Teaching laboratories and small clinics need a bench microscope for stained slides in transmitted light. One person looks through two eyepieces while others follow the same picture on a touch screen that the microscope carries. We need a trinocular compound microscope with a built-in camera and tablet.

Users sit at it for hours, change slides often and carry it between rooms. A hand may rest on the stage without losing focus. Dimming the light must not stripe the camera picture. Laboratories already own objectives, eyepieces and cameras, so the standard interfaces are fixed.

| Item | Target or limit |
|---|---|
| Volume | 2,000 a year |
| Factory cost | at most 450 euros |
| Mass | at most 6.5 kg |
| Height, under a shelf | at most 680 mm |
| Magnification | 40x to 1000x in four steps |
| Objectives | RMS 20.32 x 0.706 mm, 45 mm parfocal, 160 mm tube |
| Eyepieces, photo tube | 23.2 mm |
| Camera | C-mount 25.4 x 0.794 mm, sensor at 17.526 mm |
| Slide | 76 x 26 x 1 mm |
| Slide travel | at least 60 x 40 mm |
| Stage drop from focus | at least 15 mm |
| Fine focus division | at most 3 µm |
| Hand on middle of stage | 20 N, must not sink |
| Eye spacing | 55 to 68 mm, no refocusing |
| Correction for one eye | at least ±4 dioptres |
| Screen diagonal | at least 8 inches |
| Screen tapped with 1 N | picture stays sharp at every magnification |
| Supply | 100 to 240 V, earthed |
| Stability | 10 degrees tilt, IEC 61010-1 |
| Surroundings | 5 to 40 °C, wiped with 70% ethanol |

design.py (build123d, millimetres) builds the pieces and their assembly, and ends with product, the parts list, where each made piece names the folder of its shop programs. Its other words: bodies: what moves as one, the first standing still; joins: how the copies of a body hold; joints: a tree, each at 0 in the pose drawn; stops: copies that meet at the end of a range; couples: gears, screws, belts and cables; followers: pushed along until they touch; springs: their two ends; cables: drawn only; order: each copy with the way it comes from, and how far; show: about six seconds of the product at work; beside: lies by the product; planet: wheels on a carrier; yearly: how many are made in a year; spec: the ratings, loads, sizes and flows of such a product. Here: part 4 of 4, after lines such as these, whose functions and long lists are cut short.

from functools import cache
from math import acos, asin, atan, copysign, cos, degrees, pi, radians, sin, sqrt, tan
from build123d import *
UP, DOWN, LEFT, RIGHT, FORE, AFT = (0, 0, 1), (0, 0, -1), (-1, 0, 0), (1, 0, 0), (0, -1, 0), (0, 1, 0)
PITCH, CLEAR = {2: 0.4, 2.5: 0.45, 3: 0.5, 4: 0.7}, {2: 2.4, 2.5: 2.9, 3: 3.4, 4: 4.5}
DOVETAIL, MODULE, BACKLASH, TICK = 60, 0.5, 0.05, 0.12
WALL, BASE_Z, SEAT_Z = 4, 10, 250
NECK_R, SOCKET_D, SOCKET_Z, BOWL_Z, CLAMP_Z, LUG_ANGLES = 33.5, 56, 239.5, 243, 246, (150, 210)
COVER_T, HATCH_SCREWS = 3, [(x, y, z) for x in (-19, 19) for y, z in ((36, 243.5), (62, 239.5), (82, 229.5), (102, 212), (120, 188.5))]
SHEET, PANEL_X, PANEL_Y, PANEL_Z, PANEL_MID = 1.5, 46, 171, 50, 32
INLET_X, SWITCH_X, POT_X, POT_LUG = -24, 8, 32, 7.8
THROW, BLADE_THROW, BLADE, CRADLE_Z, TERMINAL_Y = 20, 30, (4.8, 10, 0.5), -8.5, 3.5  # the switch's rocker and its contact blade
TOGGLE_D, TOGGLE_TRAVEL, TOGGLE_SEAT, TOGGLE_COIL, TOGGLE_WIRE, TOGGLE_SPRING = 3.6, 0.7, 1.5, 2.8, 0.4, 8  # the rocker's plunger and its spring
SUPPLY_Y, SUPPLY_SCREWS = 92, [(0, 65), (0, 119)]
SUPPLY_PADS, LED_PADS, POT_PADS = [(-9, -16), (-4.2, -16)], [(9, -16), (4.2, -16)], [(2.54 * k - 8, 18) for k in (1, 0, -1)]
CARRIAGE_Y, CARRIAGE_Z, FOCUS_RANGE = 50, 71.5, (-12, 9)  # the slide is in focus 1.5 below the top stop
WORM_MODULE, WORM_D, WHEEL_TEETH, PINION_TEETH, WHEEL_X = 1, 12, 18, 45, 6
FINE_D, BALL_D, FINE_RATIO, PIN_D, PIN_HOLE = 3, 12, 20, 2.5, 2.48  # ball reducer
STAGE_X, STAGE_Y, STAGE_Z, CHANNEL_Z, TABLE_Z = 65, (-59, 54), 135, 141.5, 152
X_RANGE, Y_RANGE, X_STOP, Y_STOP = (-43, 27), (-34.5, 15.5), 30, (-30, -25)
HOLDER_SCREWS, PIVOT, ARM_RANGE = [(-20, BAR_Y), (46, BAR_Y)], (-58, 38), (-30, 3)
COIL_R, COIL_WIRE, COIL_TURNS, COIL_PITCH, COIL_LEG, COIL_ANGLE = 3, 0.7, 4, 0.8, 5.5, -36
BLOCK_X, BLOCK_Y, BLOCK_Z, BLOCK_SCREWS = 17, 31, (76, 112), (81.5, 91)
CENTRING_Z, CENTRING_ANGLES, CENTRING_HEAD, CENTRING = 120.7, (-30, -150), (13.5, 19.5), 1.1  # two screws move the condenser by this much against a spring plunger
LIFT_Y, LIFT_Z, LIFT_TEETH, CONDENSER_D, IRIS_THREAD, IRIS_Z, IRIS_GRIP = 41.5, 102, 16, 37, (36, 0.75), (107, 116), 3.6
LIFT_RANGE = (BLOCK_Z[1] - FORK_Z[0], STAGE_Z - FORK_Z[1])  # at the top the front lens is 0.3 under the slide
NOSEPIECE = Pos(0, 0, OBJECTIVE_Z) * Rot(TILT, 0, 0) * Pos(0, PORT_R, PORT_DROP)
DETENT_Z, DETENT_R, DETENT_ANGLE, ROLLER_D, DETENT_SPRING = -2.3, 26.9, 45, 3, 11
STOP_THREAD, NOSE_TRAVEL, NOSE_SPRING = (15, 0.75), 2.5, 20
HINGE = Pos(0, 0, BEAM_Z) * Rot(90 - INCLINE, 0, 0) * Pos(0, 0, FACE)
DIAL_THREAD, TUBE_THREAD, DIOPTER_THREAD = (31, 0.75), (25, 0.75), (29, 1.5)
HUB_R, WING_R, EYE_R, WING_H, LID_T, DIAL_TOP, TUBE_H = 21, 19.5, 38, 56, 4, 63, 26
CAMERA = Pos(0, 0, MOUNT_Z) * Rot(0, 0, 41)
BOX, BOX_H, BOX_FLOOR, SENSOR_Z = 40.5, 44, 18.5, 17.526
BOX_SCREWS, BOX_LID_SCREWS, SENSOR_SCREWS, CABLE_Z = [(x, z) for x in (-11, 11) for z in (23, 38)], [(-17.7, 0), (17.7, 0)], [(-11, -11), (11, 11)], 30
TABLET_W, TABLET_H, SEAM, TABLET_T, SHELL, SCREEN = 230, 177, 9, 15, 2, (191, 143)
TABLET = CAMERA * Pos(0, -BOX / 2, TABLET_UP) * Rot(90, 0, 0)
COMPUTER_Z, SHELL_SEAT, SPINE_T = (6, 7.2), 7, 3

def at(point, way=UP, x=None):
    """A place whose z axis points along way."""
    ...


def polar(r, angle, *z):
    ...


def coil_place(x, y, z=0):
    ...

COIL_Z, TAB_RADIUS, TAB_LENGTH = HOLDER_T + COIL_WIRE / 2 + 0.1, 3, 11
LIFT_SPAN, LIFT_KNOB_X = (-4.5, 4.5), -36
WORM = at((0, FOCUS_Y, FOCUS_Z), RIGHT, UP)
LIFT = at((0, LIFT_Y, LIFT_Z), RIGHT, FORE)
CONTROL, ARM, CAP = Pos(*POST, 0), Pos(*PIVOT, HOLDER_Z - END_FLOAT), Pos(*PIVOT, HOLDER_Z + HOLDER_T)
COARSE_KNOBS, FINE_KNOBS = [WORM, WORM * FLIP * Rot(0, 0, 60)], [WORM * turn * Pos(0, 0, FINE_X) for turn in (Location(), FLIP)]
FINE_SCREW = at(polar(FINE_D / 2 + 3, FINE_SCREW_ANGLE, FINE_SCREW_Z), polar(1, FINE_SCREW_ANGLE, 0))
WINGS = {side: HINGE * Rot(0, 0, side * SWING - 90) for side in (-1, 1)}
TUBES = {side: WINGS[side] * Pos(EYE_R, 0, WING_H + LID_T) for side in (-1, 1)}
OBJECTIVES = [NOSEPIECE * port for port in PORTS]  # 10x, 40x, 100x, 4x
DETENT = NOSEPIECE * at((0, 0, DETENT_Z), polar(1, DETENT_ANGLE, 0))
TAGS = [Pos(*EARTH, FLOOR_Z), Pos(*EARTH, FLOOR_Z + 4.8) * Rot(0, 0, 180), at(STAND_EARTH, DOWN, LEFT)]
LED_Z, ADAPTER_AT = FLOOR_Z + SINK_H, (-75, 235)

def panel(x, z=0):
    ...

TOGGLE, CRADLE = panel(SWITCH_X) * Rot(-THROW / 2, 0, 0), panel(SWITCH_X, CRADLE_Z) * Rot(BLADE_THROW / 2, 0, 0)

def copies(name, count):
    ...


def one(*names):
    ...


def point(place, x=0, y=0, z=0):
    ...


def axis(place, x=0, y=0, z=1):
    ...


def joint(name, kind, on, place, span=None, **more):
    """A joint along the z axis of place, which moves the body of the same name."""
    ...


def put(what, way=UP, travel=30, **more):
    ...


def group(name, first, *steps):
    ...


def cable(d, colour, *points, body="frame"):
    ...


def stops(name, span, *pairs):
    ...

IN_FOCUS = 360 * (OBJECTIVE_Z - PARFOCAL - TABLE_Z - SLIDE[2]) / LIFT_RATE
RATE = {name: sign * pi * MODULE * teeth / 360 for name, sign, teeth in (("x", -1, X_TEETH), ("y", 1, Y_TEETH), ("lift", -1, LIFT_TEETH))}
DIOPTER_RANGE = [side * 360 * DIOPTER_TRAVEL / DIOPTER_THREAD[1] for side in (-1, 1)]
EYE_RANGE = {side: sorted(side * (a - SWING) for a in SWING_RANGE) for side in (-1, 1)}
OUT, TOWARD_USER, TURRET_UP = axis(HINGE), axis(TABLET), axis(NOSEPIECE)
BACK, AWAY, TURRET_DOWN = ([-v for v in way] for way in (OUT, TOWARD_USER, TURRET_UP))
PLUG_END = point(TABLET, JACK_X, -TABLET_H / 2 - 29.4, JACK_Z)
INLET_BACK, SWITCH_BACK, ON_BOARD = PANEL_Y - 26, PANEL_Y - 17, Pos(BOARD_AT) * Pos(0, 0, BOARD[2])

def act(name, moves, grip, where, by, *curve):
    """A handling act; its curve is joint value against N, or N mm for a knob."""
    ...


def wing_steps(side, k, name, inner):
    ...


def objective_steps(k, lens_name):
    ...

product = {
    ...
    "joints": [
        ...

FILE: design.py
        joint("condenser", "slide", "focus", Pos(0, BLOCK_Y, LIFT_Z), LIFT_RANGE),
        joint("iris", "hinge", "condenser", Pos(0, 0, IRIS_Z[0] + 4.5), (0, 80), holds_by=one("Iris lever", "Iris")),
        joint("turret", "hinge", "frame", NOSEPIECE, holds_by=one("Detent roller", "Turret")),
        joint("detent", "slide", "frame", DETENT * Pos(0, 0, DETENT_R), (-0.7, 0)),
        *[joint(name, "slide", "turret", OBJECTIVES[k] * Pos(0, 0, -30), (0, NOSE_TRAVEL)) for k, name in ((1, "nose 40x"), (2, "nose 100x"))],
        joint("head clamp", "screw", "frame", at((NECK_R, 0, CLAMP_Z), RIGHT), (0, 5400), pitch=PITCH[4], comes_out=True),
        # The head also lifts off, the camera's turn, the gibs, the holder's clamp and the condenser's centring are set once and have no joint
        joint("head", "hinge", "frame", Pos(0, 0, SEAT_Z), holds_by=one("Head screw", "Head dovetail"), after={"head clamp": 360, "left eye": EYE_RANGE[-1][0], "right eye": EYE_RANGE[1][1]}),
        joint("left eye", "hinge", "head", HINGE, EYE_RANGE[-1], holds_by=one("Left housing", "Right housing")),
        joint("right eye", "hinge", "head", HINGE, EYE_RANGE[1], holds_by=one("Hinge washer", "Right housing")),
        joint("diopter", "screw", "left eye", TUBES[-1], DIOPTER_RANGE, pitch=DIOPTER_THREAD[1]),
        joint("left eyepiece", "slide", "diopter", TUBES[-1], (0, 25), loose=True),
        joint("right eyepiece", "slide", "right eye", TUBES[1], (0, 25), loose=True)],
    "stops": [
        *stops("switch", (0, THROW), ("Switch rocker", "Switch")), *stops("switch blade", (0, BLADE_THROW), ("Switch blade", "Switch")),
        *stops("switch plunger", (0, TOGGLE_TRAVEL), ("Switch plunger", "Switch blade"), ("Switch plunger", "Switch rocker")),
        *stops("focus", FOCUS_RANGE, ("Focus rack", "Focus guide")), *stops("stage y", Y_RANGE, ("Upper plate", "Y stop screw")), *stops("stage x", X_RANGE, ("X bar", "X stop screw")),
        *stops("holder arm", ARM_RANGE, ("Holder arm", "Holder plate")), *stops("condenser", LIFT_RANGE, ("Fork", "Condenser guide"), ("Fork", "Lower plate")),
        *stops("diopter", DIOPTER_RANGE, ("Diopter ring", "Diopter tube"), ("Diopter screw", "Diopter tube")),
        *stops("iris", (0, 80), ("Iris lever", "Iris")), *stops("left eye", EYE_RANGE[-1], ("Hinge stop screw", "Hinge axle")),
        *[{"joint": "right eye", "at": end, "between": ["Hinge stop screw-2", "Hinge axle-1"]} for end in EYE_RANGE[1]],
        *[{"joint": name, "at": end, "between": [f"Objective nose-{k}", f"{other}-{k}"]} for k, name in ((1, "nose 40x"), (2, "nose 100x")) for end, other in ((0, "Sprung barrel"), (NOSE_TRAVEL, "Objective stop"))]],
    "couples": [
        {"follows": "coarse", "drive": "fine", "ratio": 1 / FINE_RATIO, "between": one("Reducer ball", "Race"), "friction": True, "planet": True},
        *[{"follows": f"ball {k}", "drive": "fine", "ratio": (1 / FINE_RATIO - 1) * FINE_D / BALL_D, "between": [f"Reducer ball-{k}", "Fine shaft-1"], "friction": True, "planet": True} for k in (1, 2, 3)],
        {"follows": "wheel", "drive": "coarse", "ratio": 1 / WHEEL_TEETH, "between": one("Worm wheel", "Worm shaft")},
        {"follows": "focus", "drive": "wheel", "ratio": pi * MODULE * PINION_TEETH / 360, "between": one("Focus rack", "Focus pinion")},
        {"follows": "stage y", "drive": "y knob", "ratio": RATE["y"], "between": one("Y rack", "Y barrel")},
        {"follows": "stage x", "drive": "x knob", "ratio": RATE["x"], "between": one("X bar", "X pinion")},
        {"follows": "condenser", "drive": "condenser knob", "ratio": RATE["lift"], "between": one("Condenser rack", "Condenser pinion")}],
    "followers": [{"joint": "detent", "between": one("Detent roller", "Turret"), "toward": 1},
                  {"joint": "switch plunger", "between": one("Switch plunger", "Switch blade"), "toward": -1}, {"joint": "switch blade", "between": one("Switch blade", "Switch plunger"), "toward": 1}],
    "springs": [
        {"copy": "Switch spring-1", "from": ["switch", point(TOGGLE, z=TOGGLE_SEAT)], "to": ["switch plunger", point(TOGGLE, z=TOGGLE_SEAT - TOGGLE_SPRING)]},
        {"copy": "Detent spring-1", "from": ["frame", point(DETENT, z=DETENT_R - 1.5 - DETENT_SPRING)], "to": ["detent", point(DETENT, z=DETENT_R - 1.5)]},
        *[{"copy": f"Objective spring-{k}", "from": ["turret", point(OBJECTIVES[k])], "to": [name, point(OBJECTIVES[k], z=-NOSE_SPRING)]} for k, name in ((1, "nose 40x"), (2, "nose 100x"))],
        {"copy": "Arm spring-1", "from": ["stage x", point(ARM, *coil_place(COIL_R, COIL_LEG, COIL_Z + COIL_TURNS * COIL_PITCH))], "to": ["holder arm", point(ARM, *coil_place(COIL_R, -COIL_LEG, COIL_Z))]}],
    "cables": [
        {"d": 3.2, "finish": "black rubber", "through": [["head", PLUG_END, DOWN], ["head", [-105, -30, 335], [0.1, 0.6, -0.8]], ["frame", [-52, 92, 185], [-0.2, -0.2, -1]],
                                                         ["frame", [-72, 82, 150], [-0.2, 0.1, -1]], ["frame", [-85, 150, 70], [0, 0.7, -1]], ["frame", [ADAPTER_AT[0], ADAPTER_AT[1] - 35, 13], AFT]]},
        cable(2, "brown", ((INLET_X + 7, INLET_BACK, PANEL_MID + 1), FORE), ((SWITCH_X, SWITCH_BACK, PANEL_MID + TERMINAL_Y), AFT)),
        cable(2, "brown", ((SWITCH_X, SWITCH_BACK, PANEL_MID - TERMINAL_Y), FORE), ((10, SUPPLY_Y + 37, 22), FORE)),
        cable(2, "blue", ((INLET_X - 7, INLET_BACK, PANEL_MID + 1), FORE), ((-10, SUPPLY_Y + 37, 22), FORE)),
        cable(2, "green", ((INLET_X, INLET_BACK, PANEL_MID + 5), FORE), (point(TAGS[0], 0, 12, 1.6), DOWN)),
        cable(2, "green", (point(TAGS[1], 0, 12, 1.6), UP), ((-30, 108, 22), FORE), (point(TAGS[2], 0, 12, 1.6), UP)),
        *[cable(1.5, colour, ((19, y, 28), RIGHT), (point(ON_BOARD, *pad_at), DOWN)) for colour, y, pad_at in zip(("red", "black"), (100, 95), SUPPLY_PADS)],
        *[cable(1.5, colour, (point(ON_BOARD, *pad_at), UP), ((x, 55, 30), FORE), ((side * 7, 2, LED_Z + 1.6), DOWN)) for colour, x, side, pad_at in zip(("black", "red"), (29, 26), (1, -1), LED_PADS)],
        *[cable(1.2, "grey", (point(ON_BOARD, *pad_at), UP), ((POT_X + x, PANEL_Y - SHEET - 3, PANEL_MID - 11), AFT)) for x, pad_at in zip((4, 0, -4), POT_PADS)],
        cable(2, "grey", (point(CAMERA, 0, 0, BOX_FLOOR + 1.6), UP), (point(CAMERA, 0, -BOX / 2, CABLE_Z), TOWARD_USER), (point(TABLET, 22, -65, COMPUTER_Z[1]), AWAY), body="head"),
        cable(1.2, "orange", (point(TABLET, 35, -46, COMPUTER_Z[1]), TOWARD_USER), (point(TABLET, 35, -30, SEAM + 0.6), TOWARD_USER), body="head")],
    "order": [
        {"put": ["Stand-1"]},

        group("gears", "Worm wheel", put("Tolerance ring", FORE), put("Focus pinion", FORE), put("Wheel axle", AFT, 40)),
        group("slideway", "Focus guide", put("@gears", AFT), put("Axle screw", FORE), put("Carriage", UP, 100), put("Focus gib", UP, 100), put(copies("Focus gib screw", 3), LEFT),
              put("Focus rack", AFT), put(copies("Rack screw", 2), AFT)),
        put("@slideway", FORE, 150), put(copies("Guide screw", 4), FORE, 150),
        put("Reducer housing", LEFT, 80), put(copies("Bearing screw", 2), LEFT, 70),
        group("worm", "Worm shaft", put(copies("Carrier pin", 3), LEFT)),
        put("@worm", LEFT, 140, lead=pi * WORM_MODULE, at=point(WORM)),
        put("Tension bush", RIGHT, 70), put(copies("Bearing screw", 4)[2:], RIGHT, 70), put("Tension washer", RIGHT, 70), put("Knob hub", RIGHT, 70), put("Hub set screw", UP), put("Fine shaft", RIGHT, 160),
        put("Race-1", LEFT, 70), put(copies("Reducer ball", 3), LEFT, 70), put("Race-2", LEFT, 70), put("Carrier ring", LEFT, 70), put("Reducer washer", LEFT, 70), put("Reducer nut", LEFT, 70),
        *[step for k, way in ((1, RIGHT), (2, LEFT)) for step in (
            put(f"Coarse knob-{k}", way, 70), put(copies("Coarse screw", 3 * k)[-3:], way, 50), put(f"Fine washer-{k}", way, 50), group(f"fine knob {k}", f"Fine hub-{k}", put(f"Fine knob-{k}", way)),
            put(f"@fine knob {k}", way, 50), put(f"Fine set screw-{k}", axis(FINE_KNOBS[k - 1] * FINE_SCREW), 20))],
        put("Arm cover", UP, 80), put(copies("Cover screw", len(HATCH_SCREWS)), UP, 70),
        group("lamp", "Bottom plate", put(copies("Standoff", 4) + ["Earth stud-1"], DOWN), *[put(f"Earth {name}-{k}") for k in (1, 2) for name in ("washer", "tag", "nut")], put("Heat sink"), put(copies("Sink screw", 2), DOWN),
              put("LED"), put(copies("LED screw", 2)), put("Supply"), put(copies("Supply screw", 2), DOWN), put("Mains inlet", AFT, 40), put(one("Switch", "Switch rocker", "Switch plunger", "Switch spring", "Switch blade"), AFT),
              put(one("Potentiometer", "Potentiometer shaft"), path=[[0, -20, 0], [0, 0, 40]]), put("Potentiometer nut", AFT), put("Dimmer knob", AFT), put("Dimmer board"), put(copies("Board screw", 4))),
        put("Earth washer-3", DOWN), put("Earth tag-3", DOWN), put("Earth screw", DOWN, 40), put("@lamp", DOWN, 60), put(copies("Foot", 4), DOWN), put(copies("Foot screw", 4), DOWN),
        group("collector", "Collector", put("Collector lens", DOWN)), put("@collector", path=[[0, 0, 12], [0, -120, 0]]),
        put("Condenser guide", path=[[0, 0, 10], [0, -140, 0]]), put(copies("Block screw", 2), FORE, 130),
        group("tongue", "Condenser slide", put("Condenser rack", AFT), put(copies("Lift rack screw", 2), FORE)), put("@tongue", path=[[0, 0, 40], [0, -120, 0]]),
        put("Condenser pinion", RIGHT, 130), put("Lift washer", LEFT, 80), put("Condenser knob", LEFT, 80), put("Knob screw", LEFT, 80), put("Lift set screw", FORE, 120),
        group("abbe", "Condenser body", put("Top lens", DOWN, 40), put("Condenser lens", DOWN), put(one("Iris", "Iris lever"), DOWN), put("Filter ring", DOWN), put("Fork"), put("Plunger", AFT),
              *[put(f"Centring screw-{k + 1}", polar(1, a, 0)) for k, a in enumerate(CENTRING_ANGLES)]),
        put("@abbe", FORE, 120), put(copies("Fork screw", 2), path=[[0, 0, 30], [0, -120, 0]]),
        put("Lower plate", path=[[0, 0, 10], [0, -150, 0]]), put(copies("Stage screw", 3), path=[[0, 0, 25], [0, -150, 0]]),
        group("holder", "Holder plate", put("Holder arm"), put("Spring pin"), put("Arm spring"), put("Holder cap"), put(copies("Cap screw", 2)), put("Arm pivot")),
        group("spindle", "X shaft", put("X pinion")),
        group("table", "Upper plate", put("Y gib", FORE, 120), put(copies("Y gib screw", 3), LEFT), put("X bar", RIGHT, 150), put("X gib"), put(copies("X gib screw", 4), AFT),
              put("X stop screw", DOWN), put("@spindle", DOWN), put("Post", DOWN, 90), put("Y barrel", DOWN, 80), put("Y knob", DOWN, 50),
              put("Y washer", DOWN), put("Post nut-1", DOWN), put("Post nut-2", DOWN), put("Y set screw", LEFT, 130), put("X washer", DOWN), put("X knob", DOWN), put("X set screw", LEFT, 130),
              put("@holder"), put(copies("Holder screw", 2))),
        put("@table", FORE, 150), put("Y stop screw", path=[[0, 0, -20], [-80, 0, 0]]),
        put("Y rack", path=[[0, 0, -8], [0, -150, 0]]), put(copies("Y rack screw", 2), path=[[0, 0, -15], [0, -150, 0]]),
        put("Vernier", RIGHT, 60), put(copies("Vernier screw", 2), path=[[0, 0, -15], [0, -100, 0]]),
        group("nosepiece", "Dish", put("Detent spring", axis(DETENT)), put("Detent roller", axis(DETENT)), put("Ball cage", TURRET_DOWN), put("Turret", TURRET_DOWN),
              put("Turret washer", TURRET_DOWN), put("Turret stud", TURRET_DOWN)),
        put("@nosepiece", path=[[3 * v for v in TURRET_DOWN], [100, 0, 0]]), put(copies("Dish screw", 3), path=[[8 * v for v in TURRET_UP], [0, 0, 40]]),
        group("objective 4x", "Barrel 4x", put("Lens 4x", axis(OBJECTIVES[3]), 40)), group("objective 10x", "Barrel 10x", put("Lens 10x", UP, 50)),
        *objective_steps(1, "Lens 40x"), *objective_steps(2, "Lens 100x"),
        *[put(f"@objective {name}", path=[axis(OBJECTIVES[k], z=-8), away]) for name, k, away in ((2, 2, [100, 0, 0]), (1, 1, [100, 0, 0]), ("4x", 3, [-100, 0, 0]), ("10x", 0, [0, -100, 0]))],
        group("seat", "Head dovetail", put("Head floor"), put("Head prism"), put("Tube lens", DOWN)),
        group("head", "Head housing", put("Head cap"), put("@seat", DOWN, 50), put(copies("Dovetail screw", 4), DOWN), put("Hinge axle", OUT), put(copies("Hinge screw", 4), OUT, 70),
              *wing_steps(-1, 1, "Left", "Inner prism"), *wing_steps(1, 2, "Right", "Turning prism"), put("Hinge washer", OUT), put("Hinge nut", OUT), put("Dial", OUT),
              put("Eye tube", OUT), put("Diopter tube", OUT), put("Diopter ring", OUT), put("Diopter screw", axis(TUBES[-1], 1, 0, 0)), put("Photo port")),
        *[put(f"Socket lug-{k + 1}", polar(1, a, 0)) for k, a in enumerate(LUG_ANGLES)], put("@head", path=[[2.65, 0, 0], [0, 0, 40]]),
        group("thumbscrew", "Head screw", put("Head knob", RIGHT)), put("@thumbscrew", RIGHT, 70),
        *[step for k in (1, 2) for step in (group(f"eyepiece {k}", f"Eyepiece-{k}", put(f"Eye lens-{k}", BACK, 60), put(f"Field lens-{k}", BACK, 40), put(f"Field stop-{k}", BACK)), put(f"@eyepiece {k}", OUT))],
        group("photo tube", "Photo tube", put("Lock ring", DOWN)), put("@photo tube"),
        group("screen", "Bezel", put("Display", AWAY)), group("back", "Rear shell", put("Spine", TOWARD_USER)),
        group("relay", "Adapter", put("Relay lens", UP, 40)),
        group("camera", "Camera box", put("@relay", DOWN), put("Image sensor"), put(copies("Sensor screw", 2)), put("Camera lid"), put(copies("Box lid screw", 2)), put("@back", TOWARD_USER),
              put(copies("Box screw", 4), TOWARD_USER), put("Grommet", TOWARD_USER), put("Computer", TOWARD_USER), put(copies("Computer screw", 4), TOWARD_USER), put("@screen", TOWARD_USER), put(copies("Shell screw", 4), AWAY)),
        put("@camera", UP, 40), put("Adapter set screw", AFT), put("Power plug", DOWN, 15), put("Mains adapter"), put("Specimen slide", path=[[0, 0, 4], [0, -100, 0]])],
    "show": [
        {"move": {"switch": THROW, "dimmer": -90}, "seconds": 0.5}, {"light": True, "seconds": 0.3}, {"move": {"turret": 90}, "seconds": 1},
        {"move": {"left eye": -20, "right eye": 20, "condenser knob": -140}, "seconds": 1}, {"move": {"fine": IN_FOCUS * FINE_RATIO}, "seconds": 1.2},
        {"move": {"x knob": 300, "y knob": -60}, "seconds": 1}, {"move": {"x knob": -150, "y knob": 60, "iris": 50}, "seconds": 1}],
    "beside": ["Mains adapter-1"],
    "spec": {
        "size": [None, None, 614], "grams": 5800, "volts": 230, "watts": 5, "wetted": ["Specimen slide-1"], "meets": ["water", "ethanol"], "range_c": [5, 40],  # the watts are the lamp's alone
        "mates": [["Turret-1", "RMS nosepiece"], ["Barrel 10x-1", "RMS objective"], ["Adapter-1", "C-mount male"], ["Camera box-1", "C-mount female"], ["Specimen slide-1", "slide"]],
        "work": [{"drive": "coarse", "by": "finger", "out": "focus", "travel": 21, "newtons": 15}, {"drive": "x knob", "by": "finger", "out": "stage x", "travel": 70, "newtons": 2},
                 {"drive": "y knob", "by": "finger", "out": "stage y", "travel": 50, "newtons": 3}],
        "loads": [{"on": "Upper plate-1", "newtons": 20, "at": [0, 0, TABLE_Z]}],
        "acts": [
            act("switch on", "switch", "Switch rocker-1", point(panel(SWITCH_X), 0, -4.9, 4.4), ["Switch spring-1", one("Switch plunger", "Switch blade")], (0, 4), (4.5, 3.4), (10, 0.8), (12, 0.1), (15.5, -1.2), (THROW, -1.7)),
            act("set brightness", "dimmer", "Dimmer knob-1", point(panel(POT_X, 12), 8), ["grease"], (0, 10), (135, 10)),
            act("open slide holder", "holder arm", "Holder arm-1", point(ARM, -23, 0, 5), ["Arm spring-1"], (0, 1.1), (ARM_RANGE[0], 1.8)),
            act("put slide in", "specimen", "Specimen slide-1", [0, -13, TABLE_Z + 0.5], [one("Specimen slide", "Upper plate")], (75, 0.05), (0, 0.05)),
            act("change objective", "turret", "Turret-1", point(NOSEPIECE, 30.5, 0, -5), ["Detent spring-1", one("Detent roller", "Turret"), "grease"], (0, 50), (0.5, 210), (2.7, 55), (87.3, 55), (89.5, -40), (90, 50)),
            act("coarse focus", "coarse", "Coarse knob-1", point(WORM, 22.5, 0, 42), [one("Tension washer", "Knob hub"), "grease"], (0, 130), (360, 130)),
            act("fine focus", "fine", "Fine knob-1", point(WORM, 16, 0, 63), [one("Reducer ball", "Race"), "grease"], (0, 8), (360, 8)),
            act("scan across", "x knob", "X knob-1", point(CONTROL, 10.5, 0, 72), [one("X washer", "X knob"), "grease"], (0, 20), (360, 20)),
            act("scan fore and aft", "y knob", "Y knob-1", point(CONTROL, 12.5, 0, 90), [one("Y washer", "Y barrel"), "grease"], (0, 40), (-180, 40)),
            act("raise condenser", "condenser knob", "Condenser knob-1", point(LIFT, 10.5, 0, LIFT_KNOB_X + 4), [one("Lift washer", "Condenser guide"), "grease"], (0, 40), (-120, 40)),
            act("set iris", "iris", "Iris lever-1", list(polar(27, -135, IRIS_Z[0] + 4.5)), ["grease"], (0, 1), (80, 1)),
            act("set eye spacing", "right eye", "Right housing-1", point(WINGS[1], EYE_R + WING_R, 0, 40), [one("Hinge washer", "Right housing"), "grease"], (0, 8), (20, 8))]},
}
